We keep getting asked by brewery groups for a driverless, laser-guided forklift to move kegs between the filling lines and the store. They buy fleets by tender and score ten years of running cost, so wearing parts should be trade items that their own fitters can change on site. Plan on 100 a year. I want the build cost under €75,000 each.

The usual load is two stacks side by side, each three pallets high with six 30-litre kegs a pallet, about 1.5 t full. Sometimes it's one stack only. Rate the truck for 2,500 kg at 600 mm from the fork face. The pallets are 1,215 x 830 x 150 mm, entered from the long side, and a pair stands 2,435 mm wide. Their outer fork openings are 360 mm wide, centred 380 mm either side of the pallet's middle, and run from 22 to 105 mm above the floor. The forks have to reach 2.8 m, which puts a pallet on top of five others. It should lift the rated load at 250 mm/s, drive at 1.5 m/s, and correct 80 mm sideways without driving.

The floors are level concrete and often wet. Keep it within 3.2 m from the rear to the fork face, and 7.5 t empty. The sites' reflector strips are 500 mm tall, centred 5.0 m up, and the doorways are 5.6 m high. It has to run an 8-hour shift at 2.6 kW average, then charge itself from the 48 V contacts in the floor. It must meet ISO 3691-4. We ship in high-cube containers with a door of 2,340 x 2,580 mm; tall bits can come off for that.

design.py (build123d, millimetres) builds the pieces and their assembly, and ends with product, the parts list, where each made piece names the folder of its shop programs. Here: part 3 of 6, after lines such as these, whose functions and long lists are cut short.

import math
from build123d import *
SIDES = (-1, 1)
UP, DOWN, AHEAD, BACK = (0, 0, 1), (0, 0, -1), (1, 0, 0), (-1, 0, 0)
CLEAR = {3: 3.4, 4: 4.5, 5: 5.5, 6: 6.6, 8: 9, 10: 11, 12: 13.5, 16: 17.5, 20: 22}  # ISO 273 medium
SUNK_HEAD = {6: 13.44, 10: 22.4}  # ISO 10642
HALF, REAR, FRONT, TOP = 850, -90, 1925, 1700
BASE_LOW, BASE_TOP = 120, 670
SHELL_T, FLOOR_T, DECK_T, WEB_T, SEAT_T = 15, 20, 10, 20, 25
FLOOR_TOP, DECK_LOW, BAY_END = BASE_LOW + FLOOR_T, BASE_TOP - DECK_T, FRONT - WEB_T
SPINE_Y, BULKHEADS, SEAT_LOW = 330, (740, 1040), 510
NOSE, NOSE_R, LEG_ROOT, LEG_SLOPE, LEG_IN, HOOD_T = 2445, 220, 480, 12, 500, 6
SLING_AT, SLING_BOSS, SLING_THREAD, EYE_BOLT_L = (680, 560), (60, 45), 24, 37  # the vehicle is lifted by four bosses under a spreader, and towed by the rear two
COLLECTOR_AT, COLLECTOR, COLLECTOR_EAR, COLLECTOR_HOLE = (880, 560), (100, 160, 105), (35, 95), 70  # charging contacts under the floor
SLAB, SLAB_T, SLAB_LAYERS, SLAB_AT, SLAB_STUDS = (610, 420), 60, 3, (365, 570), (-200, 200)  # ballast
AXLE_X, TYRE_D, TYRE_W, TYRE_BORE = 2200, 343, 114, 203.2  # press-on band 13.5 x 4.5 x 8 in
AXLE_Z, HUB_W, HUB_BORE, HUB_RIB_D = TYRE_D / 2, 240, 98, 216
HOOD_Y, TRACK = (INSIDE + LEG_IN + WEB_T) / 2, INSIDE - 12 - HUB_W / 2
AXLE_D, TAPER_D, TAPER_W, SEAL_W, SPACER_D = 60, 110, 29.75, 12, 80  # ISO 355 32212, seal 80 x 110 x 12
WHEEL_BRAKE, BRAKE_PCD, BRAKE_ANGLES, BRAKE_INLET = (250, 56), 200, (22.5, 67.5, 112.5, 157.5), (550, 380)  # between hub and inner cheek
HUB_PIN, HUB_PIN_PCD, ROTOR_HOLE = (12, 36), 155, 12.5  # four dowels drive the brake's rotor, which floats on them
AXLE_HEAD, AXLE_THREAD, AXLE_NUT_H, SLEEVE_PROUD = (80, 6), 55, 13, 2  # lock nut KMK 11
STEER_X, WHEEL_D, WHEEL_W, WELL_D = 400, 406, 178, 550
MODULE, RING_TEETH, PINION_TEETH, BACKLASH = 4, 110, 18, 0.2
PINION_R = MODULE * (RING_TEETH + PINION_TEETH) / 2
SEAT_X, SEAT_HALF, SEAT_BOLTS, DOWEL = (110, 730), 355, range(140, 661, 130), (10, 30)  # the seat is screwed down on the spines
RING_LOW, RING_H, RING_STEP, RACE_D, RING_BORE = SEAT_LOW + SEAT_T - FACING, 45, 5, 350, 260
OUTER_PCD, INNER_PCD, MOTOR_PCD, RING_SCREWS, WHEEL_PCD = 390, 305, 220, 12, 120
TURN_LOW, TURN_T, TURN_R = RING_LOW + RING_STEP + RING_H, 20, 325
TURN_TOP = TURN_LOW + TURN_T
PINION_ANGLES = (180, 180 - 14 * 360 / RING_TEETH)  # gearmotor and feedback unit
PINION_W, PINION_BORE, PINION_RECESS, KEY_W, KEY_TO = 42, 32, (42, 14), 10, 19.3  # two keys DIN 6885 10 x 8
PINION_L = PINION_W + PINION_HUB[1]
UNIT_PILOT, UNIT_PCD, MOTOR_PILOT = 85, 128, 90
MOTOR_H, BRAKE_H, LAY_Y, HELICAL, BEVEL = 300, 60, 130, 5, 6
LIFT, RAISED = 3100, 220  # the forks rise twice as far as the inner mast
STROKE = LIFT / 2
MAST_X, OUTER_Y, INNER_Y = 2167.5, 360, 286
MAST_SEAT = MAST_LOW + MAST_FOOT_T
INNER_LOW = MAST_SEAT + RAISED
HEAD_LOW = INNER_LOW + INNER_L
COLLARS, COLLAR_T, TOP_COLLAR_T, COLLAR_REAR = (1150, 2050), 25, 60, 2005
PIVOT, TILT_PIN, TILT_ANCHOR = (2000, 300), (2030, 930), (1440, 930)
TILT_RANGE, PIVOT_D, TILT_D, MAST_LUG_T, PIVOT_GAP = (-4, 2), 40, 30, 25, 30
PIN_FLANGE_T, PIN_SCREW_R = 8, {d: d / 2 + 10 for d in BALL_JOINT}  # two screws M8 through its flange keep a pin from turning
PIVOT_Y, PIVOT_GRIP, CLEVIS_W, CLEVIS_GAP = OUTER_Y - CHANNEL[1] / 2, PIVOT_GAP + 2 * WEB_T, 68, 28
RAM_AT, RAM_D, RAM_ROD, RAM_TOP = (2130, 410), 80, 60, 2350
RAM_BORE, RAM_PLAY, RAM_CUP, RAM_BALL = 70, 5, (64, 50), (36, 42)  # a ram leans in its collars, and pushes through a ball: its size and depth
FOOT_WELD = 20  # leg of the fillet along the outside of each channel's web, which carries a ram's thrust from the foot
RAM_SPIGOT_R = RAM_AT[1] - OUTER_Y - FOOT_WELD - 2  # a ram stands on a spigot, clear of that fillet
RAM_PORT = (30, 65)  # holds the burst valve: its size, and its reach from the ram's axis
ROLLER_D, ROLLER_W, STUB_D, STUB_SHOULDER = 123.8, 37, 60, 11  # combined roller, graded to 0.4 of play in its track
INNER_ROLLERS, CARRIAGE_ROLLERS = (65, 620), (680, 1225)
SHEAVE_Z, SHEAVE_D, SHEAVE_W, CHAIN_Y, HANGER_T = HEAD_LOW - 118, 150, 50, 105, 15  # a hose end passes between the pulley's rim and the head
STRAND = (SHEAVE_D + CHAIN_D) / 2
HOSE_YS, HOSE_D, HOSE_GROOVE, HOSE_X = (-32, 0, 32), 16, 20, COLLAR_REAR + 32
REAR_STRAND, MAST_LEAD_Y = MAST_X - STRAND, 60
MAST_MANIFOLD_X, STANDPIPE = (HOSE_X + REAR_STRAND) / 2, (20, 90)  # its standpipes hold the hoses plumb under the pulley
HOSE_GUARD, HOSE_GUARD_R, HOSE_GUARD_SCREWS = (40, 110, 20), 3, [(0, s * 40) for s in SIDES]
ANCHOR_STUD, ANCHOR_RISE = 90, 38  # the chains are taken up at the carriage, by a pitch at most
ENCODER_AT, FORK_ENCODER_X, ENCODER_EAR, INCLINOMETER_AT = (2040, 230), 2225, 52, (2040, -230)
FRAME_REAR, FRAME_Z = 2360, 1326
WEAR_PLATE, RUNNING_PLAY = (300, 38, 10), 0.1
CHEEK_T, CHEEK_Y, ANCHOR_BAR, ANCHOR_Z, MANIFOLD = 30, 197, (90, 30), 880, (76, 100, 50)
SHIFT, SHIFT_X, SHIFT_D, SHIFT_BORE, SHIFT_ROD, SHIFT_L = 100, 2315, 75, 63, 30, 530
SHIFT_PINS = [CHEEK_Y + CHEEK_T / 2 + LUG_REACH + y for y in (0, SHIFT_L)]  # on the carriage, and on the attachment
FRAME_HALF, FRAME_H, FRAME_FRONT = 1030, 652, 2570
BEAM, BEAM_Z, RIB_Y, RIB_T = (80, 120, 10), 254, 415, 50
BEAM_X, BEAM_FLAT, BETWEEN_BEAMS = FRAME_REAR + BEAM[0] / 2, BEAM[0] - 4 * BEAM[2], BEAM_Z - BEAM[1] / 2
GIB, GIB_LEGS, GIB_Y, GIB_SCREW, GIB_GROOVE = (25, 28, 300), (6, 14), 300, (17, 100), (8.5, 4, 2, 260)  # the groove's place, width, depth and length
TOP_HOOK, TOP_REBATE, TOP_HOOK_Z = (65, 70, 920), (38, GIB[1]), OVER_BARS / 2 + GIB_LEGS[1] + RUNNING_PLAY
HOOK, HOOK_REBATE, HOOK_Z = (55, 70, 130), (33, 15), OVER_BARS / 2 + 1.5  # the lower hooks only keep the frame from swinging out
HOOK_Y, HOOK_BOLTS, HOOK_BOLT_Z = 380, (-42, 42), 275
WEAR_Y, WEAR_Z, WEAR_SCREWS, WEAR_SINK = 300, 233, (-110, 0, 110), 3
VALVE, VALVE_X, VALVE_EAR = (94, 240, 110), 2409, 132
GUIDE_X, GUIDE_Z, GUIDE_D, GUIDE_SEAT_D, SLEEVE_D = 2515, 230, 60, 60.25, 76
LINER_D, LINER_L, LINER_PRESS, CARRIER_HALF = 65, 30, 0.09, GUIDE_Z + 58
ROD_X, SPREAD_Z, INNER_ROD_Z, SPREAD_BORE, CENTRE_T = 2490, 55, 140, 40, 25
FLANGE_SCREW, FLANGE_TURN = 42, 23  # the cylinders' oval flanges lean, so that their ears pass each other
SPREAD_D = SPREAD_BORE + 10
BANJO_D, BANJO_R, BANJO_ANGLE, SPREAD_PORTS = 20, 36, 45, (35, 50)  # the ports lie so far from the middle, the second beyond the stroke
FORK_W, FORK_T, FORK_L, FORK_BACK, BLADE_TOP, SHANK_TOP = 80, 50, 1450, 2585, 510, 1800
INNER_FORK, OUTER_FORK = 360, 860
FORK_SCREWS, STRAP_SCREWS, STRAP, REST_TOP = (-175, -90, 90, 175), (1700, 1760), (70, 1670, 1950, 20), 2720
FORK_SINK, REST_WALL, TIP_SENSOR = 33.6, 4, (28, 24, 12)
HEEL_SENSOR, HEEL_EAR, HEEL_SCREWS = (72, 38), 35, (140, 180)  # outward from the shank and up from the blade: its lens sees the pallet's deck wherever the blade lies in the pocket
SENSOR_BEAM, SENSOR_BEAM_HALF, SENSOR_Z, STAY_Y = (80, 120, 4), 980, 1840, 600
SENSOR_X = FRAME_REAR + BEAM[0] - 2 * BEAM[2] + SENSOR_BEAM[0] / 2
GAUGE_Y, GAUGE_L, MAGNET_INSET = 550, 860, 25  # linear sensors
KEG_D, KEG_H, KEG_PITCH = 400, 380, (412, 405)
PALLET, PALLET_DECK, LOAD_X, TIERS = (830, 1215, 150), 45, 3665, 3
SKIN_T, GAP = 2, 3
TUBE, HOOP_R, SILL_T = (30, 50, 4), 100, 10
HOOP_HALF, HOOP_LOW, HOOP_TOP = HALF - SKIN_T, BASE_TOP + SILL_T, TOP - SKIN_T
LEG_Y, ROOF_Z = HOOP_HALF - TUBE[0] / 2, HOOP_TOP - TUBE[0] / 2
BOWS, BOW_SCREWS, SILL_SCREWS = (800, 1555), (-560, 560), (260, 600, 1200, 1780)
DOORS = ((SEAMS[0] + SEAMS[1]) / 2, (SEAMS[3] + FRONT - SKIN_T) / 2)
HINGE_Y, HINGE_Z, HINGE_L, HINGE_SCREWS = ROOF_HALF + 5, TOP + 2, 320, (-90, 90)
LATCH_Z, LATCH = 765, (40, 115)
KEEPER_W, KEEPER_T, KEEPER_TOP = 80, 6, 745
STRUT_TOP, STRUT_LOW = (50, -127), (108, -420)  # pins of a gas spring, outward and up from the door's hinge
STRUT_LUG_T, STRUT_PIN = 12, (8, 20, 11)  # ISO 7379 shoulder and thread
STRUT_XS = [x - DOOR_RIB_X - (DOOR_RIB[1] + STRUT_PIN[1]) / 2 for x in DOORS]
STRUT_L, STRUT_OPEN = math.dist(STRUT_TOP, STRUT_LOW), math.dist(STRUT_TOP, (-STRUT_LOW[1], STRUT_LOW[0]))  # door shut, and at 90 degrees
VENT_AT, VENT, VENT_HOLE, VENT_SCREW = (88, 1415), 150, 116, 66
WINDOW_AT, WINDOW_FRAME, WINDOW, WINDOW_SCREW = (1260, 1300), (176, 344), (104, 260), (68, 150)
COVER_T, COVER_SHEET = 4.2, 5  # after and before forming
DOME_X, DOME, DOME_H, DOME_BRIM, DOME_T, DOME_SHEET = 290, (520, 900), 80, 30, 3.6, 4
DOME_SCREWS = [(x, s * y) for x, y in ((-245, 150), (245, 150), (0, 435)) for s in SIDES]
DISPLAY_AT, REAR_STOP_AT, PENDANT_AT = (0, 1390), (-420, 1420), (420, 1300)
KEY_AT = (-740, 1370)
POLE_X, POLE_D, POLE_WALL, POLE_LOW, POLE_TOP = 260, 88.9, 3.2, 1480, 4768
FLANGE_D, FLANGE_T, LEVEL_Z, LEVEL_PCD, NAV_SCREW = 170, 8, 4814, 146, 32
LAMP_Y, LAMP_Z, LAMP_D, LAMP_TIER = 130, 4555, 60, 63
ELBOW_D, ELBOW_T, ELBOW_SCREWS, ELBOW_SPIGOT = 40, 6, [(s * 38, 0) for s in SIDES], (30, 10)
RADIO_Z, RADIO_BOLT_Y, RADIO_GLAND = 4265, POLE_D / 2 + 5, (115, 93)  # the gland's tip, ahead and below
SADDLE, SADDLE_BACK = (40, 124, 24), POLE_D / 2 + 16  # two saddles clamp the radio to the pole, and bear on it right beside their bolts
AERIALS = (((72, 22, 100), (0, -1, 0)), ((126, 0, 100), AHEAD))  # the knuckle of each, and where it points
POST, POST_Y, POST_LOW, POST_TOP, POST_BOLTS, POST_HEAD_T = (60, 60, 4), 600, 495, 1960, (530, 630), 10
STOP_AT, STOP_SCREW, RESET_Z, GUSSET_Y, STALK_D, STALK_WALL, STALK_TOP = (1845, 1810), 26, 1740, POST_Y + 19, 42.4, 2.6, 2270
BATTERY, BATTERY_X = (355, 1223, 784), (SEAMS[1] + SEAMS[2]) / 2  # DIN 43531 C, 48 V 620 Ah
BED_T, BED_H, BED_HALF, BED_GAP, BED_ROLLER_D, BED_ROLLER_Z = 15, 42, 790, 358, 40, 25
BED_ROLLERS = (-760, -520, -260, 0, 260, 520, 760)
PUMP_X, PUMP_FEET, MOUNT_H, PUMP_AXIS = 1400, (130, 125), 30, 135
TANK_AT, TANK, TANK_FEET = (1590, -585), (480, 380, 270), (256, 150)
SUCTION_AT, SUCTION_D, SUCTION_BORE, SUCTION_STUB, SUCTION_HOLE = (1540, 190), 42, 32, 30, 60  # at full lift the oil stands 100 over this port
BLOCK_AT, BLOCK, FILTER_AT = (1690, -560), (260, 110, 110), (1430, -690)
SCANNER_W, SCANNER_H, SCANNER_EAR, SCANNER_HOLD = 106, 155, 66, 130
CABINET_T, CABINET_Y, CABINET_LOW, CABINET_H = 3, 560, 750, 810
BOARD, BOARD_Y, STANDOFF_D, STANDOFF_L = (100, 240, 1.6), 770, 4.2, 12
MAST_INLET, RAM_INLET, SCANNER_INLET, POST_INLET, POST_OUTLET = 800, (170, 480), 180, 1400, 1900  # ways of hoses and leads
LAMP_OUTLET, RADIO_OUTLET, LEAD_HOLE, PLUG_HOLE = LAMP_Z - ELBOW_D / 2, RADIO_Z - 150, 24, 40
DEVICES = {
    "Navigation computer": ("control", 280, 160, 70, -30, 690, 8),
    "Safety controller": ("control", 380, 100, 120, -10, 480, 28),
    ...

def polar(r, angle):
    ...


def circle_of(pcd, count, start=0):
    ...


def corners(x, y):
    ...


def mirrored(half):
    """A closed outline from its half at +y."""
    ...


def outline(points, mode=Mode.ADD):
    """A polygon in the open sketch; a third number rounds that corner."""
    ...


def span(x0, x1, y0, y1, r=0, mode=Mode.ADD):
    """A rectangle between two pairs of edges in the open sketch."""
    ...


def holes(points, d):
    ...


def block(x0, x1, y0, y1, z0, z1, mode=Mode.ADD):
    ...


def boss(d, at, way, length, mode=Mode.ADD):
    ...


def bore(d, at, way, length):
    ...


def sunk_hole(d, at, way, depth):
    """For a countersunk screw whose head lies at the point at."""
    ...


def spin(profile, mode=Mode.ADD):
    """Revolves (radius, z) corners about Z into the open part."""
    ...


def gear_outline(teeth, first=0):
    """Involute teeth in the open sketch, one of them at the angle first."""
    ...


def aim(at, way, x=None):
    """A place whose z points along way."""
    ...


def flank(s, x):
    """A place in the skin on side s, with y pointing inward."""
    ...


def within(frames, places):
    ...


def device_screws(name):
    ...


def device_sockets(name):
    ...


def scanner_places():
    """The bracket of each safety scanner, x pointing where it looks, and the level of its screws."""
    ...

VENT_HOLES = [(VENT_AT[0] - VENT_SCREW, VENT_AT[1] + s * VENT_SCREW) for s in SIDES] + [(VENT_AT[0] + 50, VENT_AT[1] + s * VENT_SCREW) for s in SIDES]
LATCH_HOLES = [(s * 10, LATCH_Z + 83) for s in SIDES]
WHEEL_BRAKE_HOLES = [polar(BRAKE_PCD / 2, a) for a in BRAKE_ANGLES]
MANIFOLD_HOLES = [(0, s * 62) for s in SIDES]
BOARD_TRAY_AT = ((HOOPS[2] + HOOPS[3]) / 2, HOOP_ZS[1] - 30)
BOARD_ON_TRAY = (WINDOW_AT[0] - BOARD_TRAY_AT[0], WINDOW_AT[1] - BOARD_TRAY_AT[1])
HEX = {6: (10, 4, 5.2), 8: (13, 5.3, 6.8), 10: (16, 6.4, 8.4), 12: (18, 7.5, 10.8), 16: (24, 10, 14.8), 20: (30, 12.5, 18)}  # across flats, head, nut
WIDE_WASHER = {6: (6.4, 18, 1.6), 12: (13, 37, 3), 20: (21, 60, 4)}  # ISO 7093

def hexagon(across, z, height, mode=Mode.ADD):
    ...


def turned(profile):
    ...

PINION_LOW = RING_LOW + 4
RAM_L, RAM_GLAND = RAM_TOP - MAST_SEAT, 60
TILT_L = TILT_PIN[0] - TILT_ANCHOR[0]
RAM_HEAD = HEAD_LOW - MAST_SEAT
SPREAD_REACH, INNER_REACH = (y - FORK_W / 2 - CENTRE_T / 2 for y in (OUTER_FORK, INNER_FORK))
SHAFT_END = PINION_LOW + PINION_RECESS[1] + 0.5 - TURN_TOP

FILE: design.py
def clevis_taps(z):
    return [(8, (k * PIN_SCREW_R[TILT_D], s * CLEVIS_W / 2, z), (0, -s, 0), 15) for s in SIDES for k in SIDES]


# tapped holes of bought units: size, mouth, way in, depth
TAPS = {
    "Slewing outer ring": [(12, (x, y, 0), UP, 32) for x, y in circle_of(OUTER_PCD, RING_SCREWS, 15)],
    "Slewing inner ring": [(12, (x, y, RING_H), DOWN, 32) for x, y in circle_of(INNER_PCD, RING_SCREWS, 15)],
    "Gearbox case": [(10, (x, y, TURN_LOW), DOWN, 32) for x, y in circle_of(MOTOR_PCD, 6, 30)],
    "Gearbox output": [(16, (x, y, 60), UP, 22) for x, y in circle_of(WHEEL_PCD, 6)],
    "Traction stator": [(8, (x, y, MOTOR_H), DOWN, 18) for x, y in circle_of(160, 3)],
    "Traction brake": [(5, (s * 43, 0, BRAKE_H), DOWN, 12) for s in SIDES],
    "Steering output shaft": [(12, (0, 0, SHAFT_END), UP, 28)],
    "Feedback shaft": [(12, (0, 0, SHAFT_END), UP, 28)],
    "Wheel brake stator": [(10, (x, s * y, 0), UP, 20) for s in SIDES for x, y in WHEEL_BRAKE_HOLES],
    "Ram barrel": [(16, (0, 0, 0), UP, 26)],
    "Ram ball cup": [(16, (0, 0, RAM_HEAD), DOWN, 20)],
    "Tilt cylinder barrel": clevis_taps(0),
    "Tilt cylinder rod": clevis_taps(TILT_L),
    "Shift cylinder barrel": clevis_taps(0),
    "Shift cylinder rod": clevis_taps(SHIFT_L),
    "Fork": [*[(12, (0, z - BLADE_TOP, 0), AHEAD, 24) for z in STRAP_SCREWS], *[(6, (0, z, 0), AHEAD, 12) for z in HEEL_SCREWS]],
    "Spread cylinder rod": [(16, (0, 0, SPREAD_REACH), DOWN, 26)],
    "Inner cylinder rod": [(16, (0, 0, INNER_REACH), DOWN, 26)],
    "Guide bar": [(16, (0, 0, s * (FRAME_HALF + WEB_T)), (0, 0, -s), 30) for s in SIDES],
    "Pump motor": [(10, (200, s * 62, PUMP_AXIS), BACK, 22) for s in SIDES],
    "Oil tank": [*[(8, (BLOCK_AT[0] - TANK_AT[0] + x, BLOCK_AT[1] - TANK_AT[1] + y, TANK[2]), DOWN, 16) for x, y in corners(110, 68)],
                 *[(8, (FILTER_AT[0] - TANK_AT[0] + s * 56, FILTER_AT[1] - TANK_AT[1], TANK[2]), DOWN, 16) for s in SIDES]],
    "Battery roller": [(10, (0, 0, s * BED_GAP / 2), (0, 0, -s), 20) for s in SIDES],
    "Filter fan": [(4, (x - VENT_AT[0], z - VENT_AT[1], 0), UP, 10) for x, z in VENT_HOLES],
    "Roof handle": [(4, (s * 28, 0, 0), UP, 10) for s in SIDES],
    "Hinge leaf": [(6, (x, HALF - HINGE_Y - 22, HOOP_TOP), DOWN, 6) for x in HINGE_SCREWS],
    "Latch housing": [(4, (x, 0, z), (0, -1, 0), 8) for x, z in LATCH_HOLES],
    "Display": [(6, (x, y, 0), UP, 12) for x, y in corners(110, 75)],
    "Stop button box": [(6, (s * STOP_SCREW, 0, 0), UP, 17) for s in SIDES],
    "Curtain sensor": [(5, (s * 22, 0, 0), UP, 10) for s in SIDES],
    "Navigation scanner": [(6, (x, y, 0), UP, 12) for x, y in corners(NAV_SCREW, NAV_SCREW)],
}


def taps(name):
    for d, at, way, depth in TAPS[name]:
        bore(d, at, way, depth)


def make_tyre():
    r, half = TYRE_D / 2, TYRE_W / 2
    return turned(mirrored([(TYRE_BORE / 2, half - 1), (TYRE_BORE / 2 + 1, half), (TYRE_BORE / 2 + 10, half), (r, half - 5, 6)]))


def make_taper_cone():
    return turned([(AXLE_D / 2, 0), (42, 0), (47, TAPER_W), (AXLE_D / 2, TAPER_W)])


def make_taper_cup():
    return turned([(42.05, 0), (TAPER_D / 2, 0), (TAPER_D / 2, TAPER_W), (47.05, TAPER_W)])


def make_axle_nut():
    with BuildPart() as part:
        with BuildSketch():
            Circle(37.5)
            holes([(0, 0)], AXLE_THREAD)
            with PolarLocations(37.5, 4):
                Rectangle(6, 7, mode=Mode.SUBTRACT)
        extrude(amount=AXLE_NUT_H)
    return part.part


def make_wheel_brake_stator():
    (d, t), hole = WHEEL_BRAKE, SPACER_D / 2 + 2
    with BuildPart() as part:
        spin([(hole, 0), (d / 2, 0), (d / 2, t), (92, t), (92, t - 12), (113, t - 12), (113, t - 24), (hole, t - 24)])
        taps("Wheel brake stator")
        with BuildSketch():  # sockets of the release screws
            with PolarLocations(BRAKE_PCD / 2, 2):
                RegularPolygon(3, 6, major_radius=False)
        extrude(amount=6, mode=Mode.SUBTRACT)
    return part.part


def make_wheel_brake_rotor():
    t, top = WHEEL_BRAKE[1], TRACK - HUB_W / 2 - LEG_IN - WEB_T - 2
    with BuildPart() as part:
        spin([(65, t - 23.8), (111, t - 23.8), (111, t - 12.2), (90, t - 12.2), (90, top), (65, top)])
        for x, y in circle_of(HUB_PIN_PCD, 4):
            bore(ROTOR_HOLE, (x, y, top), DOWN, HUB_PIN[1] / 2)
    return part.part


def make_slewing_outer_ring():
    r, mid = RACE_D / 2 + 0.1, RING_STEP + 20
    with BuildPart() as part:
        with BuildSketch():
            gear_outline(RING_TEETH, 180 / RING_TEETH)
        extrude(amount=RING_H)
        spin([(0, 0), (r, 0), (r, mid - 10), (r + 10, mid), (r, mid + 10), (r, RING_H), (0, RING_H)], Mode.SUBTRACT)
        taps("Slewing outer ring")
        for x, y in circle_of(OUTER_PCD, 2):
            bore(DOWEL[0], (x, y, 0), UP, DOWEL[1] / 2)
    return part.part


def make_slewing_inner_ring():
    r = RACE_D / 2
    with BuildPart() as part:
        spin([(RING_BORE / 2, 0), (r, 0), (r, 10), (r + 10, 20), (r, 30), (r, RING_H), (RING_BORE / 2, RING_H)])
        taps("Slewing inner ring")
        for x, y in circle_of(INNER_PCD, 2):
            bore(DOWEL[0], (x, y, RING_H), DOWN, DOWEL[1] / 2)
    return part.part


def make_gearbox_case():
    hub, outward = WHEEL_D / 2, (0, 1, 0)
    with BuildPart() as part:
        boss(250, (0, 0, 415), UP, TURN_LOW - 415)
        boss(MOTOR_PILOT - 0.04, (0, 0, TURN_LOW), UP, 8)
        boss(244, (0, LAY_Y, 415), UP, 75)
        block(-55, 55, 97, 195, hub, 415)
        boss(256, (0, 97, hub), outward, 108)
        bore(40.1, (0, 0, 420), UP, TURN_LOW)
        bore(50, (0, 0, 428), UP, 44)
        bore(224, (0, LAY_Y, 428), UP, 44)
        bore(40.1, (0, LAY_Y, 300), UP, 182)
        bore(236, (0, 108, hub), outward, 72.5)
        bore(70.1, (0, 97, hub), outward, 101)
        taps("Gearbox case")
    return part.part


def make_gearbox_input():
    r = LAY_Y / (HELICAL + 1) - 0.1
    with BuildPart() as part:
        spin([(0, 421), (20, 421), (20, 428.5), (r, 428.5), (r, 471.5), (20, 471.5), (20, TURN_LOW + 5), (0, TURN_LOW + 5)])
        hexagon(24, TURN_LOW + 5, -35, Mode.SUBTRACT)  # spline
    return part.part


def make_gearbox_layshaft():
    r = LAY_Y * HELICAL / (HELICAL + 1) - 0.1
    return turned([(0, 275), (14, 275), (19, 315), (20, 322), (20, 428.5), (r, 428.5), (r, 471.5), (20, 471.5), (20, 481), (0, 481)])


def make_gearbox_output():
    with BuildPart() as part:
        spin([(0, 40), (35, 40), (35, 60), (80, 60), (80, 82), (35, 82), (35, 155), (72, 155), (72, 144.5), (112, 149.5), (112, 180), (35, 180), (35, 197.5), (0, 197.5)])
        taps("Gearbox output")
    return part.part


def make_drive_wheel():
    r, half = WHEEL_D / 2, WHEEL_W / 2
    with BuildPart() as part:
        spin([(35, 40), (150, 40, 10), (150, -half), (170, -half), (r, 6 - half, 8), (r, half - 6, 8), (170, half), (150, half), (150, 60, 10), (35, 60)])
        for x, y in circle_of(WHEEL_PCD, 6):
            bore(CLEAR[16], (x, y, 40), UP, 20)
    return part.part


def make_traction_stator():
    with BuildPart() as part:
        spin([(20.05, -8), (MOTOR_PILOT / 2 - 0.02, -8), (MOTOR_PILOT / 2 - 0.02, 0), (125, 0), (125, 15), (98, 15), (98, MOTOR_H), (20.05, MOTOR_H),
              (20.05, 270), (85, 270), (85, 240), (60.5, 240), (60.5, 60), (85, 60), (85, 30), (20.05, 30)])
        block(-40, 40, 88, 150, 180, 270)  # terminal box
        for x, y in circle_of(MOTOR_PCD, 6):
            bore(CLEAR[10], (x, y, 0), UP, 15)
        taps("Traction stator")
    return part.part


def make_traction_rotor():
    top = MOTOR_H + BRAKE_H + 30
    with BuildPart() as part:
        spin([(0, -15), (20, -15), (20, 30.3), (26, 30.3), (26, 60), (60, 60), (60, 240), (26, 240), (26, 269.7), (20, 269.7), (20, MOTOR_H - 1), (12.5, MOTOR_H - 1), (12.5, top), (0, top)])
        hexagon(24, -15, -33)
    return part.part

def make_traction_brake():
    with BuildPart() as part:
        spin([(12.7, 0), (95, 0), (95, 10), (88, 10), (88, 20), (95, 20), (95, BRAKE_H), (12.7, BRAKE_H)])
        for x, y in circle_of(160, 3):
            bore(CLEAR[8], (x, y, 0), UP, BRAKE_H)
        taps("Traction brake")
    return part.part


def make_traction_encoder():
    with BuildPart() as part:
        spin([(12.7, 0), (50, 0), (50, 5), (35, 5), (35, 48), (0, 48), (0, 32), (12.7, 32)])
        for s in SIDES:
            bore(CLEAR[5], (s * 43, 0, 0), UP, 5)
    return part.part


def pinion_unit(stages):
    """A flanged case with a hollow for its output shaft; stages: diameter and top of each step of its body."""
    with BuildPart() as part:
        with BuildSketch():
            RectangleRounded(112, 112, 10)
            holes(circle_of(UNIT_PCD, 4, 45), CLEAR[8])
        extrude(amount=12)
        boss(UNIT_PILOT - 0.1, (0, 0, 0), DOWN, 6)
        for d, top in stages:
            boss(d, (0, 0, 0), UP, top)
        spin([(0, -6), (20.05, -6), (20.05, 20), (26.2, 20), (26.2, 40.2), (0, 40.2)], Mode.SUBTRACT)
    return part.part


def pinion_shaft(name):
    shoulder = PINION_LOW + PINION_L - TURN_TOP
    with BuildPart() as part:
        spin([(0, SHAFT_END), (PINION_BORE / 2, SHAFT_END), (PINION_BORE / 2, shoulder), (20, shoulder), (20, 20.2), (26, 20.2), (26, 40), (0, 40)])
        block(0.3 - KEY_TO, KEY_TO - 0.3, -KEY_W / 2, KEY_W / 2, SHAFT_END + 2, shoulder - 2)
        taps(name)
    return part.part


def eared(w, length, height, ears, d, ear_t=6):
    """A small box on z = 0, with a mounting ear at each of the points."""
    with BuildPart() as part:
        with BuildSketch():
            RectangleRounded(w, length, 3)
        extrude(amount=height)
        with BuildSketch():
            span(min(-w / 2 + 3, *[x - d for x, _ in ears]), max(w / 2 - 3, *[x + d for x, _ in ears]), min(-length / 2 + 3, *[y - d for _, y in ears]), max(length / 2 - 3, *[y + d for _, y in ears]))
            holes(ears, CLEAR[d])
        extrude(amount=ear_t)
    return part.part


def barrel(outer, inner, rod, back, floor, gland, nose):
    spin([(0, back), (outer / 2, back), (outer / 2, nose), (rod / 2 + 0.05, nose), (rod / 2 + 0.05, gland), (inner / 2, gland), (inner / 2, floor), (0, floor)])


def piston_rod(inner, rod, face, end, length=30):
    spin([(0, face - length), (inner / 2 - 0.05, face - length), (inner / 2 - 0.05, face), (rod / 2, face), (rod / 2, end), (0, end)])


def make_ram_barrel():
    with BuildPart() as part:
        barrel(RAM_D, RAM_BORE, RAM_ROD, FOOT_WELD, 40, RAM_L - RAM_GLAND, RAM_L)
        boss(2 * RAM_SPIGOT_R, (0, 0, 0), UP, FOOT_WELD)
        boss(RAM_PORT[0], (-RAM_PORT[1], 0, RAM_INLET[1] - MAST_SEAT), AHEAD, RAM_PORT[1] - RAM_BORE / 2 - 1)
        taps("Ram barrel")
    return part.part


def make_ram_rod():
    with BuildPart() as part:
        piston_rod(RAM_BORE, RAM_ROD, RAM_L - RAM_GLAND - STROKE + RAISED, RAM_HEAD - RAM_CUP[1] - 3, 40)
        with Locations((0, 0, RAM_HEAD - RAM_BALL[1])):
            Sphere(RAM_BALL[0] / 2)
    return part.part


def make_ram_ball_cup():
    with BuildPart() as part:
        boss(RAM_CUP[0], (0, 0, RAM_HEAD), DOWN, RAM_CUP[1])
        with Locations((0, 0, RAM_HEAD - RAM_BALL[1])):
            Sphere(RAM_BALL[0] / 2 + 0.02, mode=Mode.SUBTRACT)
        taps("Ram ball cup")
    return part.part


def clevis(z, way):
    """A fork about a pin at z; its root lies toward way."""
    with BuildSketch(Plane.XZ) as ears:
        outline([(-36, z + way * 62), (-36, z - way * 36, 34), (36, z - way * 36, 34), (36, z + way * 62)])
        holes([(0, z)], TILT_D)
    extrude(ears.sketch, amount=CLEVIS_W / 2, both=True)
    block(-36, 36, -CLEVIS_GAP / 2, CLEVIS_GAP / 2, z - way * 36, z + way * 48, Mode.SUBTRACT)


def make_tilt_barrel():
    with BuildPart() as part:
        barrel(85, 70, 36, 60, 192, 300, 360)
        clevis(0, 1)
        taps("Tilt cylinder barrel")
    return part.part


def make_tilt_rod():
    with BuildPart() as part:
        piston_rod(70, 36, 277, TILT_L - 60, 40)
        clevis(TILT_L, -1)
        taps("Tilt cylinder rod")
    return part.part


def make_shift_barrel():
    with BuildPart() as part:
        barrel(SHIFT_D, SHIFT_BORE, SHIFT_ROD, 60, 72, 102 + 2 * SHIFT, 140 + 2 * SHIFT)
        clevis(0, 1)
        taps("Shift cylinder barrel")
    return part.part


def make_shift_rod():
    with BuildPart() as part:
        piston_rod(SHIFT_BORE, SHIFT_ROD, 102 + SHIFT, SHIFT_L - 60)
        clevis(SHIFT_L, -1)
        taps("Shift cylinder rod")
    return part.part


def spread_ports(stroke):
    return SPREAD_PORTS[0], stroke + SPREAD_PORTS[1]


def flanged_barrel(stroke):
    """Rod 25; the flange lies on z = 0, and each port has a banjo."""
    angle, root = 180 - BANJO_ANGLE + FLANGE_TURN, SPREAD_D / 2 - 3
    with BuildPart() as part:
        with BuildSketch():
            Circle(SPREAD_D / 2 + 3)
            with Locations(*[(0, s * FLANGE_SCREW) for s in SIDES]):
                Circle(12)
            make_hull()
            holes([(0, s * FLANGE_SCREW) for s in SIDES], CLEAR[10])
            holes([(0, 0)], SPREAD_BORE)
        extrude(amount=15)
        barrel(SPREAD_D, SPREAD_BORE, 25, -80 - stroke, -60 - stroke, -30, 20)
        for port in spread_ports(stroke):
            boss(BANJO_D, (*polar(root, angle), -port - CENTRE_T / 2), polar(1, angle), BANJO_R + BANJO_D / 2 - root)
    return part.part


def flanged_rod(name, left, reach):
    """left: what remains of its outward stroke."""
    with BuildPart() as part:
        piston_rod(SPREAD_BORE, 25, -30 - left, reach)
        taps(name)
    return part.part


def make_wear_plate():
    length, w, t = WEAR_PLATE
    with BuildPart() as part:
        block(-length / 2, length / 2, -w / 2, w / 2, 0, t)
        chamfer(part.edges().filter_by(Axis.Y).group_by(Axis.Z)[-1], 2)
        for x in WEAR_SCREWS:
            bore(SUNK_HEAD[6], (x, 0, t), DOWN, WEAR_SINK)
            sunk_hole(6, (x, 0, t - WEAR_SINK), DOWN, t)
    return part.part


def make_fork():
    """The lead of its tip sensor lies in a groove under the blade, which isn't drawn."""
    t, top, (notch_l, notch_w, _) = FORK_T, SHANK_TOP - BLADE_TOP, TIP_SENSOR
    with BuildPart() as part:
        with BuildSketch():
            outline([(0, top), (0, -t, 45), (t + FORK_L / 2, -t), (t + FORK_L, -15), (t + FORK_L, 0, 8), (t, 0, 20), (t, top)])
        extrude(amount=FORK_W / 2, both=True)
        for z in FORK_SCREWS:
            with Locations(aim((t, FRAME_Z + z - BLADE_TOP, 0), AHEAD)):
                CounterSinkHole(CLEAR[16] / 2, FORK_SINK / 2, t, 90)
        block(t + FORK_L - notch_l - 6, t + FORK_L, -t, 0, -notch_w / 2, notch_w / 2, Mode.SUBTRACT)  # shields the tip sensor
        taps("Fork")
    return part.part


def make_tip_sensor():
    (length, w, h), end = TIP_SENSOR, FORK_T + FORK_L - 6
    with BuildPart() as part:
        block(end - length, end, -2 - h, -2, -w / 2, w / 2)
    return part.part


def make_combined_roller():
    r = ROLLER_D / 2
    return turned([(STUB_D / 2, 0), (r, 0, 3), (r, ROLLER_W - 3, 3), (r - 14, ROLLER_W - 3), (r - 14, ROLLER_W), (0, ROLLER_W), (0, 29), (STUB_D / 2, 29)])


def make_sheave_ring():
    half = SHEAVE_W / 2
    return turned(mirrored([(PIVOT_D / 2, half), (35, half), (35, 6), (41, 0.5)]))


def make_chain_sheave():
    half, r = SHEAVE_W / 2 - 2, SHEAVE_D / 2
    return turned(mirrored([(41.1, 0.5), (35.1, 6), (35.1, half), (r + 12, half), (r + 12, half - 2), (r, half - 3)]))


def make_chain_anchor():
    with BuildPart() as part:
        block(-14, 14, -18, 18, 0, 50)
        boss(20, (0, 0, 0), DOWN, ANCHOR_STUD)
    return part.part


def make_mast_manifold():
    """It hangs under the anchor plate: the supply comes into its underside, and leaves upward by the standpipes."""
    with BuildPart() as part:
        add(eared(*MANIFOLD, MANIFOLD_HOLES, 8, 10))
        for y in HOSE_YS:
            boss(STANDPIPE[0], (REAR_STRAND - MAST_MANIFOLD_X, y, 0), DOWN, STANDPIPE[1])
    return part.part


def make_height_encoder():
    with BuildPart() as part:
        add(eared(56, 80, 110, [(0, s * ENCODER_EAR) for s in SIDES], 6))
        boss(58, (0, 40, 70), (0, 1, 0), 6)
    return part.part


def tube_cap(w, h, wall):
    with BuildPart() as part:
        with BuildSketch():
            RectangleRounded(w, h, 2 * wall)
        extrude(amount=5)
        with BuildSketch():
            RectangleRounded(w - 2 * wall, h - 2 * wall, wall)
        extrude(amount=-14)
    return part.part


def make_linear_sensor():
    with BuildPart() as part:
        block(0, 25, -18, 18, -GAUGE_L / 2, GAUGE_L / 2)
        for s in SIDES:
            block(0, 4, 18, 38, s * 300 - 12, s * 300 + 12)
            bore(CLEAR[6], (0, 28, s * 300), AHEAD, 4)
    return part.part


def magnet_reach():
    return FORK_BACK - STRAP[3] - SENSOR_X - SENSOR_BEAM[0] / 2 - 29


def make_pump_motor():
    with BuildPart() as part:
        with BuildSketch():
            RectangleRounded(2 * PUMP_FEET[0] + 50, 2 * PUMP_FEET[1] + 50, 10)
            holes(corners(*PUMP_FEET), CLEAR[10])
        extrude(amount=12)
        block(-110, 110, -60, 60, 12, 50)
        boss(216, (-200, 0, PUMP_AXIS), AHEAD, 400)
        block(-150, -40, -50, 50, PUMP_AXIS + 80, PUMP_AXIS + 150)
        taps("Pump motor")
    return part.part


def make_rubber_mount():
    return turned([(0, -18), (5, -18), (5, 0), (25, 0), (25, MOUNT_H), (5, MOUNT_H), (5, MOUNT_H + 25), (0, MOUNT_H + 25)])


def make_oil_tank():
    w, length, h = TANK
    port, inward = Vector(SUCTION_AT[0] - TANK_AT[0], length / 2 + SUCTION_STUB, SUCTION_AT[1] - FLOOR_TOP), Vector(0, -1, 0)
    with BuildPart() as part:
        with BuildSketch():
            RectangleRounded(w, length, 20)
        extrude(amount=h)
        block(3 - w / 2 + 6, w / 2 - 9, 9 - length / 2, length / 2 - 9, 4, h - 20, Mode.SUBTRACT)
        with BuildSketch():
            Rectangle(2 * TANK_FEET[0] + 32, 2 * TANK_FEET[1] + 40)
            holes(corners(*TANK_FEET), CLEAR[10])
        extrude(amount=4)
        boss(60, (-160, 100, h), UP, 50)  # filler and breather
        boss(SUCTION_D, port, inward, SUCTION_STUB)
        boss(70, port + inward * (SUCTION_STUB + 9), inward, 140)  # strainer
        bore(SUCTION_BORE, port, inward, SUCTION_STUB + 149)
        taps("Oil tank")
    return part.part


def solenoid_spots():
    return [((k - 1.5) * 60, s * 26) for s in SIDES for k in range(4)]


def make_valve_block():
    with BuildPart() as part:
        add(eared(*BLOCK, corners(110, 68), 8, 10))
        for x, y in solenoid_spots():
            boss(38, (x, y, BLOCK[2]), UP, 65)
        boss(45, (60, -BLOCK[1] / 2, BLOCK[2] / 2), (0, -1, 0), 90)  # proportional lowering valve with its driver
        boss(22, (-60, -BLOCK[1] / 2, BLOCK[2] / 2), (0, -1, 0), 50)  # pressure sensor of the rams
    return part.part


def make_return_filter():
    with BuildPart() as part:
        with BuildSketch():
            SlotOverall(136, 60)
            holes([(s * 56, 0) for s in SIDES], CLEAR[8])
        extrude(amount=10)
        spin([(0, 0), (44, 0), (44, 110, 10), (0, 110)])
    return part.part


def make_battery():
    w, length, h = BATTERY
    with BuildPart() as part:
        block(-w / 2, w / 2, -length / 2, length / 2, 0, h)
        block(6 - w / 2, w / 2 - 6, 6 - length / 2, length / 2 - 6, h - 40, h, Mode.SUBTRACT)
        with BuildSketch(Plane.XY.offset(h - 40)):
            with GridLocations((w - 14) / 2, (length - 14) / 12, 2, 12):
                Rectangle((w - 14) / 2 - 5, (length - 14) / 12 - 5)
        extrude(amount=12)
        with BuildSketch(Plane.XY.offset(h - 28)):
            with GridLocations((w - 14) / 2, (length - 14) / 12, 2, 12):
                Circle(16)
        extrude(amount=18)
    return part.part


def make_battery_roller():
    r, half = BED_ROLLER_D / 2, BED_GAP / 2
    with BuildPart() as part:
        spin(mirrored([(0, half), (10, half), (10, half - 6), (r, half - 6)]))
        taps("Battery roller")
    return part.part


def make_safety_scanner():
    half = SCANNER_W / 2
    with BuildPart() as part:
        with BuildSketch(Plane.XY.offset(55 - SCANNER_HOLD)):
            outline(mirrored([(0, half), (SCANNER_W, half, 35)]))
        extrude(amount=SCANNER_H - 55)
        block(0, 8, -SCANNER_EAR - 12, SCANNER_EAR + 12, -14, 14)
        for s in SIDES:
            bore(CLEAR[6], (0, s * SCANNER_EAR, 0), AHEAD, 8)
    return part.part


def make_device(name):
    _, w, h, depth, *_ = DEVICES[name]
    with BuildPart() as part:
        add(eared(w, h, depth, device_screws(name), 6, 4))
        for x, y in device_sockets(name):
            boss(min(w / min(len(device_sockets(name)), 14) - 6, 26), (x, y, depth), UP, 14)
        if "inverter" in name:
            with BuildSketch(Plane.XY.offset(depth)):
                with Locations((0, 22)):
                    with GridLocations(w / 8, 0, 7, 1):
                        Rectangle(8, h - 70)
            extrude(amount=-20, mode=Mode.SUBTRACT)
    return part.part


def make_filter_fan():
    with BuildPart() as part:
        with BuildSketch():
            RectangleRounded(VENT, VENT, 6)
        extrude(amount=12)
        with BuildSketch(Plane.XY.offset(12)):
            with GridLocations(0, 13, 1, 9):
                Rectangle(VENT - 24, 7)
        extrude(amount=-6, mode=Mode.SUBTRACT)
        with BuildSketch():
            RectangleRounded(VENT_HOLE - 4, VENT_HOLE - 4, 8)
        extrude(amount=-55)
        taps("Filter fan")
    return part.part


def make_roof_handle():
    with BuildPart() as part:
        with BuildSketch():
            RectangleRounded(100, 70, 16)
        extrude(amount=18, taper=20)
        taps("Roof handle")
    return part.part


def make_hinge_base():
    y, half = HALF - HINGE_Y, HINGE_L / 2
    with BuildPart() as part:
        block(-half, half, y + 2, y + 5, HOOP_TOP - 58, HINGE_Z - 5)
        boss(5, (-half, y, HINGE_Z), AHEAD, HINGE_L)
        for s in SIDES:
            boss(9, (s * half, y, HINGE_Z), (-s, 0, 0), 39.8)
            block(s * half, s * (half - 39.8), y + 2, y + 4, HINGE_Z - 5, HINGE_Z)
        for x in HINGE_SCREWS:
            bore(CLEAR[6], (x, y + 2, ROOF_Z - TUBE[0]), (0, 1, 0), 3)
    return part.part


def make_hinge_leaf():
    y, half = HALF - HINGE_Y, HINGE_L / 2 - 40
    with BuildPart() as part:
        block(-half, half, y - 33, y - 4, HOOP_TOP - 6, HOOP_TOP)
        block(-half, half, y - 5.5, y - 3, HOOP_TOP - 2, HINGE_Z)
        block(-15, 15, y - 2, y + 2, HINGE_Z, HINGE_Z + 12)  # stops the door at 90 degrees
        boss(9, (-half, y, HINGE_Z), AHEAD, 2 * half)
        bore(5.1, (-half, y, HINGE_Z), AHEAD, 2 * half)
        taps("Hinge leaf")
    return part.part


def strut_eye(z):
    d, shoulder, _ = STRUT_PIN
    boss(2 * d, (0.2 - shoulder / 2, 0, z), AHEAD, shoulder - 0.4)
    bore(d + 0.1, (-shoulder / 2, 0, z), AHEAD, shoulder)


def make_gas_spring_tube():
    with BuildPart() as part:
        barrel(15, 12, 6, 6, 20, 190, 205)
        strut_eye(0)
    return part.part


def make_gas_spring_rod():
    with BuildPart() as part:
        piston_rod(12, 6, 190 - STRUT_OPEN + STRUT_L, STRUT_L - 6, 12)
        strut_eye(STRUT_L)
    return part.part


def make_latch_housing():
    with BuildPart() as part:
        with BuildSketch(Plane.XZ):
            span(-LATCH[0] / 2, LATCH[0] / 2, LATCH_Z - 17, LATCH_Z - 17 + LATCH[1], 14)
        extrude(amount=10)
        bore(14.1, (0, 0, LATCH_Z), (0, -1, 0), 10)
        bore(22.2, (0, -6, LATCH_Z), (0, -1, 0), 4)
        taps("Latch housing")
    return part.part


def make_latch_cam():
    behind = SKIN_T + KEEPER_T + 0.5
    with BuildPart() as part:
        with BuildSketch(Plane.XZ.offset(-behind)):
            span(-10, 10, LATCH_Z - 50, LATCH_Z + 10, 8)
        extrude(amount=-4)
        boss(14, (0, behind + 2, LATCH_Z), (0, -1, 0), behind + 8.1)
        boss(22, (0, -6.1, LATCH_Z), (0, -1, 0), 4)
    return part.part


def tapped_box(name, w, length, height, r):
    with BuildPart() as part:
        with BuildSketch():
            RectangleRounded(w, length, r)
        extrude(amount=height)
        taps(name)
    return part.part


def make_stop_mushroom():
    return turned([(0, 0), (11, 0), (11, 14), (20, 16), (20, 28, 8), (0, 28)])


def make_panel_button():
    return turned([(0, -45), (11, -45), (11, 0), (15, 0), (15, 12), (10, 16), (0, 16)])


def make_reset_button():
    with BuildPart() as part:
        add(make_panel_button())
        with BuildSketch():  # its label holder
            RectangleRounded(72, 52, 4)
        extrude(amount=3)
    return part.part


def make_key_switch():
    with BuildPart() as part:
        add(make_panel_button())
        with BuildSketch(Plane.YZ):  # its key
            outline([(-4, 16), (4, 16), (13, 26), (13, 44, 8), (-13, 44, 8), (-13, 26)])
        extrude(amount=1.5, both=True)
    return part.part


def make_safety_edge():
    with BuildPart() as part:
        with BuildSketch(Plane.XY.offset(700)):
            outline(mirrored([(0, 22), (30, 22, 16)]))
        extrude(amount=950)
        for z in (730, 1620):
            bore(CLEAR[6], (0, 0, z), AHEAD, 4)
            bore(14, (4, 0, z), AHEAD, 26)
    return part.part


def make_lamp_elbow():
    """Its flange lies on the pole, over the grommet; x points up."""
    r, reach, (spigot_d, spigot_l) = ELBOW_D / 2, LAMP_Y - POLE_D / 2, ELBOW_SPIGOT
    with BuildPart() as part:
        with BuildSketch():
            SlotOverall(2 * ELBOW_SCREWS[1][0] + 22, ELBOW_D + 4)
            holes(ELBOW_SCREWS, CLEAR[6])
        extrude(amount=ELBOW_T)
        boss(ELBOW_D - 2, (0, 0, 0), UP, reach)
        boss(ELBOW_D + 8, (r, 0, reach), BACK, ELBOW_D + 6)
        fillet(part.edges().filter_by(GeomType.CIRCLE).group_by(SortBy.RADIUS)[-1].sort_by(Axis.X)[0], 6)
        boss(spigot_d, (r, 0, reach), AHEAD, spigot_l)
        bore(LEAD_HOLE + 6, (0, 0, 0), UP, reach)
        bore(spigot_d - 8, (r + spigot_l, 0, reach), BACK, ELBOW_D)
    return part.part


def make_stack_light_base():
    r, (spigot_d, spigot_l) = LAMP_D / 2, ELBOW_SPIGOT
    return turned([(0, spigot_l + 2), (spigot_d / 2, spigot_l + 2), (spigot_d / 2, 0), (r - 6, 0), (r, 18), (r, LAMP_TIER), (0, LAMP_TIER)])


def make_navigation_head():
    return turned([(0, 0), (54, 0), (54, 22), (38, 38), (30, 40), (30, 92, 8), (0, 92)])


def make_radio_saddle():
    depth, length, height = SADDLE
    with BuildPart() as part:
        with BuildSketch():
            span(SADDLE_BACK - depth, SADDLE_BACK, -length / 2, length / 2, 3)
            holes([(0, 0)], POLE_D)
        extrude(amount=height / 2, both=True)
        for s in SIDES:
            bore(CLEAR[8], (SADDLE_BACK, s * RADIO_BOLT_Y, 0), BACK, depth)
    return part.part


def make_radio():
    with BuildPart() as part:
        with BuildSketch(Plane.XZ):
            span(SADDLE_BACK, SADDLE_BACK + 84, -65, 65, 10)
        extrude(amount=38, both=True)
        for knuckle, way in AERIALS:
            boss(10, knuckle, DOWN, 40)
            boss(13, Vector(knuckle) - Vector(way) * 8, way, 38)
        boss(16, (RADIO_GLAND[0], 0, -RADIO_GLAND[1]), UP, 30)
        with BuildSketch(Plane.XY.offset(-65)):
            with Locations((RADIO_GLAND[0], 0)):
                RegularPolygon(11, 6, major_radius=False)
        extrude(amount=-8)
    return part.part


# ---- The load

def keg_spots():
    return [(i * KEG_PITCH[0] / 2, j * KEG_PITCH[1]) for i in SIDES for j in (-1, 0, 1)]


def make_keg():
    r, h = KEG_D / 2, KEG_H
    hoops = [p for z in (130, 250) for p in ((r - 10, z - 20, 10), (r + 3, z, 14), (r - 10, z + 20, 10))]
    with BuildPart() as part:
        spin([(0, 12), (r - 20, 45), (r - 20, 0), (r - 10, 0), (r - 10, 55), (r - 7, 62), (r - 10, 69), *hoops, (r - 10, h - 74), (r - 7, h - 67), (r - 10, h - 60),
              (r - 10, h - 14), (r - 6, h - 10), (r - 6, h), (r - 20, h), (r - 20, h - 70), (34, h - 42), (34, h - 14), (0, h - 14)])
        with BuildSketch(Plane.XZ):
            with Locations((0, h - 36)):
                SlotOverall(105, 32)
        extrude(amount=r, both=True, mode=Mode.SUBTRACT)
        boss(68, (0, 0, h - 60), UP, 46)
        for angle in range(45, 360, 90):  # drain holes
            bore(16, (*polar(r, angle), 22), polar(-1, angle), 22)
    return part.part


def make_keg_pallet():
    w, length, h = PALLET
    with BuildPart() as part:
        with BuildSketch():
            RectangleRounded(w, length, 25)
            holes(keg_spots(), 250)
        extrude(amount=h)
        for y0, y1 in ((-560, -200), (-130, 130), (200, 560)):
            block(-w, w, y0, y1, 22, h - PALLET_DECK, Mode.SUBTRACT)
        for s in SIDES:
            block(s * 75, s * 335, -length, length, 22, h - PALLET_DECK, Mode.SUBTRACT)
        with Locations(*[(i * x, j * y, h) for x in (30, 382) for y in (202, 575) for i in SIDES for j in SIDES]):
            Cone(24, 10, 30, align=(Align.CENTER, Align.CENTER, Align.MIN))
    return part.part


PLACES, COPIES, FITTED = {}, {}, {}
# Screws that go into rivet nuts: what they clamp, and the pieces that the nuts are set in
RIVETED = {
    6: (("Side screw", SKIN_T, "Hoop"), ("Battery panel screw", SKIN_T, "Hoop"), ("Roof screw", SKIN_T, "Hoop"), ("Front screw", SKIN_T, "Hoop"), ("Cabinet screw", CABINET_T, "Hoop"),
        ("Hinge screw", 3, "Hinge rail"), ("Cover screw", COVER_T + WIDE_WASHER[6][2], "Rear bow"), ("Dome screw", DOME_T + WIDE_WASHER[6][2], "Rear roof"), ("Edge screw", 4, "Front post"),
        ("Device screw", 4, "Control cabinet", "Power cabinet", "Pump cabinet"), ("Linear sensor screw", 4, "Sensor beam"), ("Node screw", 6, "Sensor beam"), ("Lamp screw", ELBOW_T, "Pole")),
    8: (("Beam screw", WEB_T, "Sensor beam"), ("Post screw", POST[2] + SKIN_T, "Hoop")),
}


def lay(name, piece, places):
    """Copies of a piece; their places are kept for the order of assembly."""
    PLACES[name] = list(places)
    COPIES[name] = [place * piece for place in PLACES[name]]
    return COPIES[name]


def fit(name, piece, seats):
    """Copies of a small piece that is screwed into others; seats: its places on each of them."""
    pairs = [(f"{host}-{k + 1}", place * seat) for host in seats for k, place in enumerate(PLACES[host]) for seat in seats[host]]
    FITTED.update({f"{name}-{k + 1}": host for k, (host, _) in enumerate(pairs)})
    return lay(name, piece, [place for _, place in pairs])


def fittings(hosts):
    return [copy for copy, host in FITTED.items() if host in hosts]


def rivet_places(d):
    return [place * Pos(0, 0, -grip) for screw, grip, *_ in RIVETED[d] for place in PLACES[screw]]


def spots(points, z=0, way=UP):
    return [aim((x, y, z), way) for x, y in points]


if __name__ == "__main__":
    here, turned_over, on_washer = Location(), Rot(180, 0, 0), Pos(0, 0, WIDE_WASHER[6][2])
    steer = Pos(STEER_X, 0, 0)
    motor = steer * Pos(0, 0, TURN_TOP)
    wheel = steer * aim((0, 0, WHEEL_D / 2), (0, 1, 0), AHEAD)
    units = [motor * Pos(*polar(PINION_R, a), 0) * Rot(0, 0, a + 180) for a in PINION_ANGLES]
    pinions = [unit * Pos(0, 0, PINION_LOW - TURN_TOP) for unit in units]
    hubs = [aim((AXLE_X, s * TRACK, AXLE_Z), (0, s, 0), AHEAD) for s in SIDES]
    hub_ends = within(hubs, [here, turned_over])
    axles = [aim((AXLE_X, s * HALF, AXLE_Z), (0, -s, 0), AHEAD) for s in SIDES]
    wheel_brakes = [aim((AXLE_X, s * (LEG_IN + WEB_T), AXLE_Z), (0, s, 0), AHEAD) for s in SIDES]
    slings = [aim((x, s * SLING_AT[0], SLING_AT[1]), way, UP) for x, way in ((REAR, BACK), (FRONT, AHEAD)) for s in SIDES]
    slab_top = FLOOR_TOP + SLAB_LAYERS * SLAB_T
    scanners = [place * Pos(0, 0, level) for place, level in scanner_places()]
    pump, tank = Pos(PUMP_X, 0, FLOOR_TOP + MOUNT_H), Pos(*TANK_AT, FLOOR_TOP)
    gear_pump = pump * aim((200, 0, PUMP_AXIS), AHEAD, UP)
    valves, oil_filter = Pos(*BLOCK_AT, FLOOR_TOP + TANK[2]), Pos(*FILTER_AT, FLOOR_TOP + TANK[2])
    bed = [aim((BATTERY_X, y, BASE_TOP + BED_ROLLER_Z), AHEAD) for y in BED_ROLLERS]
    collector = aim((*COLLECTOR_AT, BASE_LOW), DOWN, AHEAD)

    def channels(y, z):
        return [Pos(MAST_X, s * y, z) * Rot(0, 0, 90 + 90 * s) for s in SIDES]

    rams = [Pos(RAM_AT[0], s * RAM_AT[1], MAST_SEAT) for s in SIDES]
    tilts = [aim((TILT_ANCHOR[0], s * SPINE_Y, TILT_ANCHOR[1]), AHEAD, UP) for s in SIDES]
    tilt_eyes = [aim((x, s * SPINE_Y, z), (0, -s, 0), UP) for x, z in (TILT_ANCHOR, TILT_PIN) for s in SIDES]
    pivot_eyes = [aim((PIVOT[0], s * PIVOT_Y, PIVOT[1]), (0, -s, 0), UP) for s in SIDES]
    shift_eyes = [aim((SHIFT_X, y, FRAME_Z), BACK, UP) for y in SHIFT_PINS]
    pin_screws = {name: spots([(s * PIN_SCREW_R[d], 0) for s in SIDES], -PIN_FLANGE_T, DOWN)
                  for name, d in (("Pivot pin", PIVOT_D), ("Tilt pin", TILT_D), ("Sheave pin", PIVOT_D), ("Shift pin", TILT_D))}
    top_hook_top = TOP_HOOK[1] - TOP_REBATE[1]
    nipples = {**dict.fromkeys(("Pivot pin", "Tilt pin", "Shift pin"), spots([(0, 0)], -PIN_FLANGE_T, DOWN)),
               **dict.fromkeys(("Outer carrier", "Inner carrier"), [aim((0, s * CARRIER_HALF, 0), (0, s, 0)) for s in SIDES]),
               "Top hook": spots([(GIB_GROOVE[0] - TOP_REBATE[0], s * GIB_Y) for s in SIDES], top_hook_top)}
    sheaves = [aim((MAST_X, s * CHAIN_Y, SHEAVE_Z), (0, 1, 0)) for s in SIDES]
    inner_stubs = [aim((MAST_X, s * INNER_Y, INNER_LOW + z), (0, s, 0)) for s in SIDES for z in INNER_ROLLERS]
    carriage_stubs = [aim((MAST_X, s * (CHEEK_Y + CHEEK_T / 2), z), (0, s, 0)) for s in SIDES for z in CARRIAGE_ROLLERS]
    anchor_tops = ((REAR_STRAND, COLLARS[1], COLLAR_T), (MAST_X + STRAND, ANCHOR_Z + ANCHOR_BAR[1] + ANCHOR_RISE, ANCHOR_BAR[1] + ANCHOR_RISE))
    anchor_seats = [aim((x, s * CHAIN_Y, z - t), DOWN) for x, z, t in anchor_tops for s in SIDES]
    anchor_locks = within(anchor_seats[:2], [Pos(0, 0, HEX[20][2])]) + within(anchor_seats[2:], [aim((0, 0, -ANCHOR_BAR[1]), DOWN)])
    encoder, inclinometer = Pos(*ENCODER_AT, COLLARS[1] + TOP_COLLAR_T), Pos(*INCLINOMETER_AT, COLLARS[0] + COLLAR_T)
    fork_encoder, manifold = Pos(FORK_ENCODER_X, 0, MAST_SEAT), Pos(MAST_X + STRAND, 0, ANCHOR_Z + ANCHOR_BAR[1])
    mast_manifold, hose_guard = aim((MAST_MANIFOLD_X, 0, COLLARS[1] - COLLAR_T), DOWN, AHEAD), Pos(MAST_X, 0, HEAD_LOW - HOSE_GUARD[2] / 2)
    collar_tops = (COLLARS[0] + COLLAR_T, COLLARS[1] + TOP_COLLAR_T)
    shifter = aim((SHIFT_X, SHIFT_PINS[1], FRAME_Z), (0, -1, 0), UP)

    # The attachment is the same after half a turn about x: the first level is the lower beam and the near forks.
    levels = [aim((0, 0, FRAME_Z), (0, -s, 0), AHEAD) for s in SIDES]
    beams = within(levels, [Pos(BEAM_X, BEAM_Z, 0)])
    hooks = within(levels[:1], [Pos(FRAME_REAR, HOOK_Z, s * HOOK_Y) * Rot(-90, 0, 0) for s in SIDES])
    wear_plates = within(levels[:1], [aim((FRAME_REAR, WEAR_Z, s * WEAR_Y), BACK, UP) for s in SIDES])
    top_hook, valve = Pos(FRAME_REAR, 0, FRAME_Z + TOP_HOOK_Z), Pos(VALVE_X, 0, FRAME_Z + BEAM_Z + BEAM[1] / 2)
    gibs = within([top_hook], [Pos(-TOP_REBATE[0], s * GIB_Y, 0) for s in SIDES])
    guides = [aim((GUIDE_X, 0, FRAME_Z + s * GUIDE_Z), (0, 1, 0)) for s in SIDES]
    guide_ends = within(guides, [Pos(0, 0, FRAME_HALF + WEB_T), turned_over * Pos(0, 0, FRAME_HALF + WEB_T)])
    spreaders, inner_spreaders = (within(levels, [aim((ROD_X, z, -CENTRE_T / 2), DOWN, polar(1, FLANGE_TURN))]) for z in (SPREAD_Z, INNER_ROD_Z))
    fork_ys = [s * y for s in SIDES for y in (OUTER_FORK, INNER_FORK)]
    bush_ends = [end for fork in (OUTER_FORK, INNER_FORK) for end in (Pos(0, 0, -FORK_W / 2 - fork), Pos(0, 0, FORK_W / 2 - fork) * turned_over)]

    heel_sensors = [aim((FORK_BACK, s * (OUTER_FORK + HEEL_SENSOR[0]), BLADE_TOP + HEEL_SENSOR[1]), AHEAD, (0, 1, 0)) for s in SIDES]
    magnets = [aim((FORK_BACK - STRAP[3], s * (OUTER_FORK - MAGNET_INSET), SENSOR_Z), BACK, UP) for s in SIDES]
    sensor_beam = aim((SENSOR_X, 0, SENSOR_Z), (0, -1, 0), AHEAD)
    gauges = [sensor_beam * Pos(SENSOR_BEAM[0] / 2, 0, -s * GAUGE_Y) for s in SIDES]
    node = sensor_beam * aim((-SENSOR_BEAM[0] / 2, 0, 0), BACK, UP)
    pallets = [Pos(LOAD_X, s * (INNER_FORK + OUTER_FORK) / 2, BLADE_TOP + PALLET_DECK - PALLET[2] + k * (PALLET[2] + KEG_H)) for s in SIDES for k in range(TIERS)]

    doors = [flank(s, x) for s in SIDES for x in DOORS]
    strut_way = Vector(STRUT_LOW) - Vector(STRUT_TOP)
    struts = [aim((x, s * (HINGE_Y + STRUT_TOP[0]), HINGE_Z + STRUT_TOP[1]), (0, s * strut_way.X, strut_way.Y), AHEAD) for s in SIDES for x in STRUT_XS]
    tube_pins, rod_pins = (within(struts, [aim((s * STRUT_PIN[1] / 2, 0, z), (-s, 0, 0))]) for s, z in zip(SIDES, (0, STRUT_L)))
    cover = aim((0, 0, 0), BACK, (0, -1, 0))
    fans = [aim((VENT_AT[0], s * HALF, VENT_AT[1]), (0, s, 0), AHEAD) for s in SIDES]
    window = aim((WINDOW_AT[0], -HALF, WINDOW_AT[1]), (0, -1, 0), AHEAD)
    tray = aim((BOARD_TRAY_AT[0], -BOARD_Y, BOARD_TRAY_AT[1]), (0, -1, 0), AHEAD)
    board = tray * Pos(*BOARD_ON_TRAY, STANDOFF_L - CABINET_T)
    display, rear_stop, pendant, key = (cover * Pos(-y, z, -REAR) for y, z in (DISPLAY_AT, REAR_STOP_AT, PENDANT_AT, KEY_AT))
    cover_seats, display_seats = [aim((REAR, y, z), BACK) for y in BOW_SCREWS for z in BOWS], within([display], spots(corners(110, 75), -COVER_T, DOWN))
    dome_seats = spots([(DOME_X + x, y) for x, y in DOME_SCREWS], TOP + DOME_T)
    post_bushes = [aim((FRONT, s * POST_Y, z), BACK) for s in SIDES for z in (POST_INLET, POST_OUTLET)]
    pole_bushes = [*[aim((POLE_X, s * POLE_D / 2, LAMP_OUTLET), (0, s, 0)) for s in SIDES], aim((POLE_X + POLE_D / 2, 0, RADIO_OUTLET), AHEAD)]
    post_stops = [aim((STOP_AT[0], s * (GUSSET_Y + 3), STOP_AT[1]), (0, s, 0), (-s, 0, 0)) for s in SIDES]
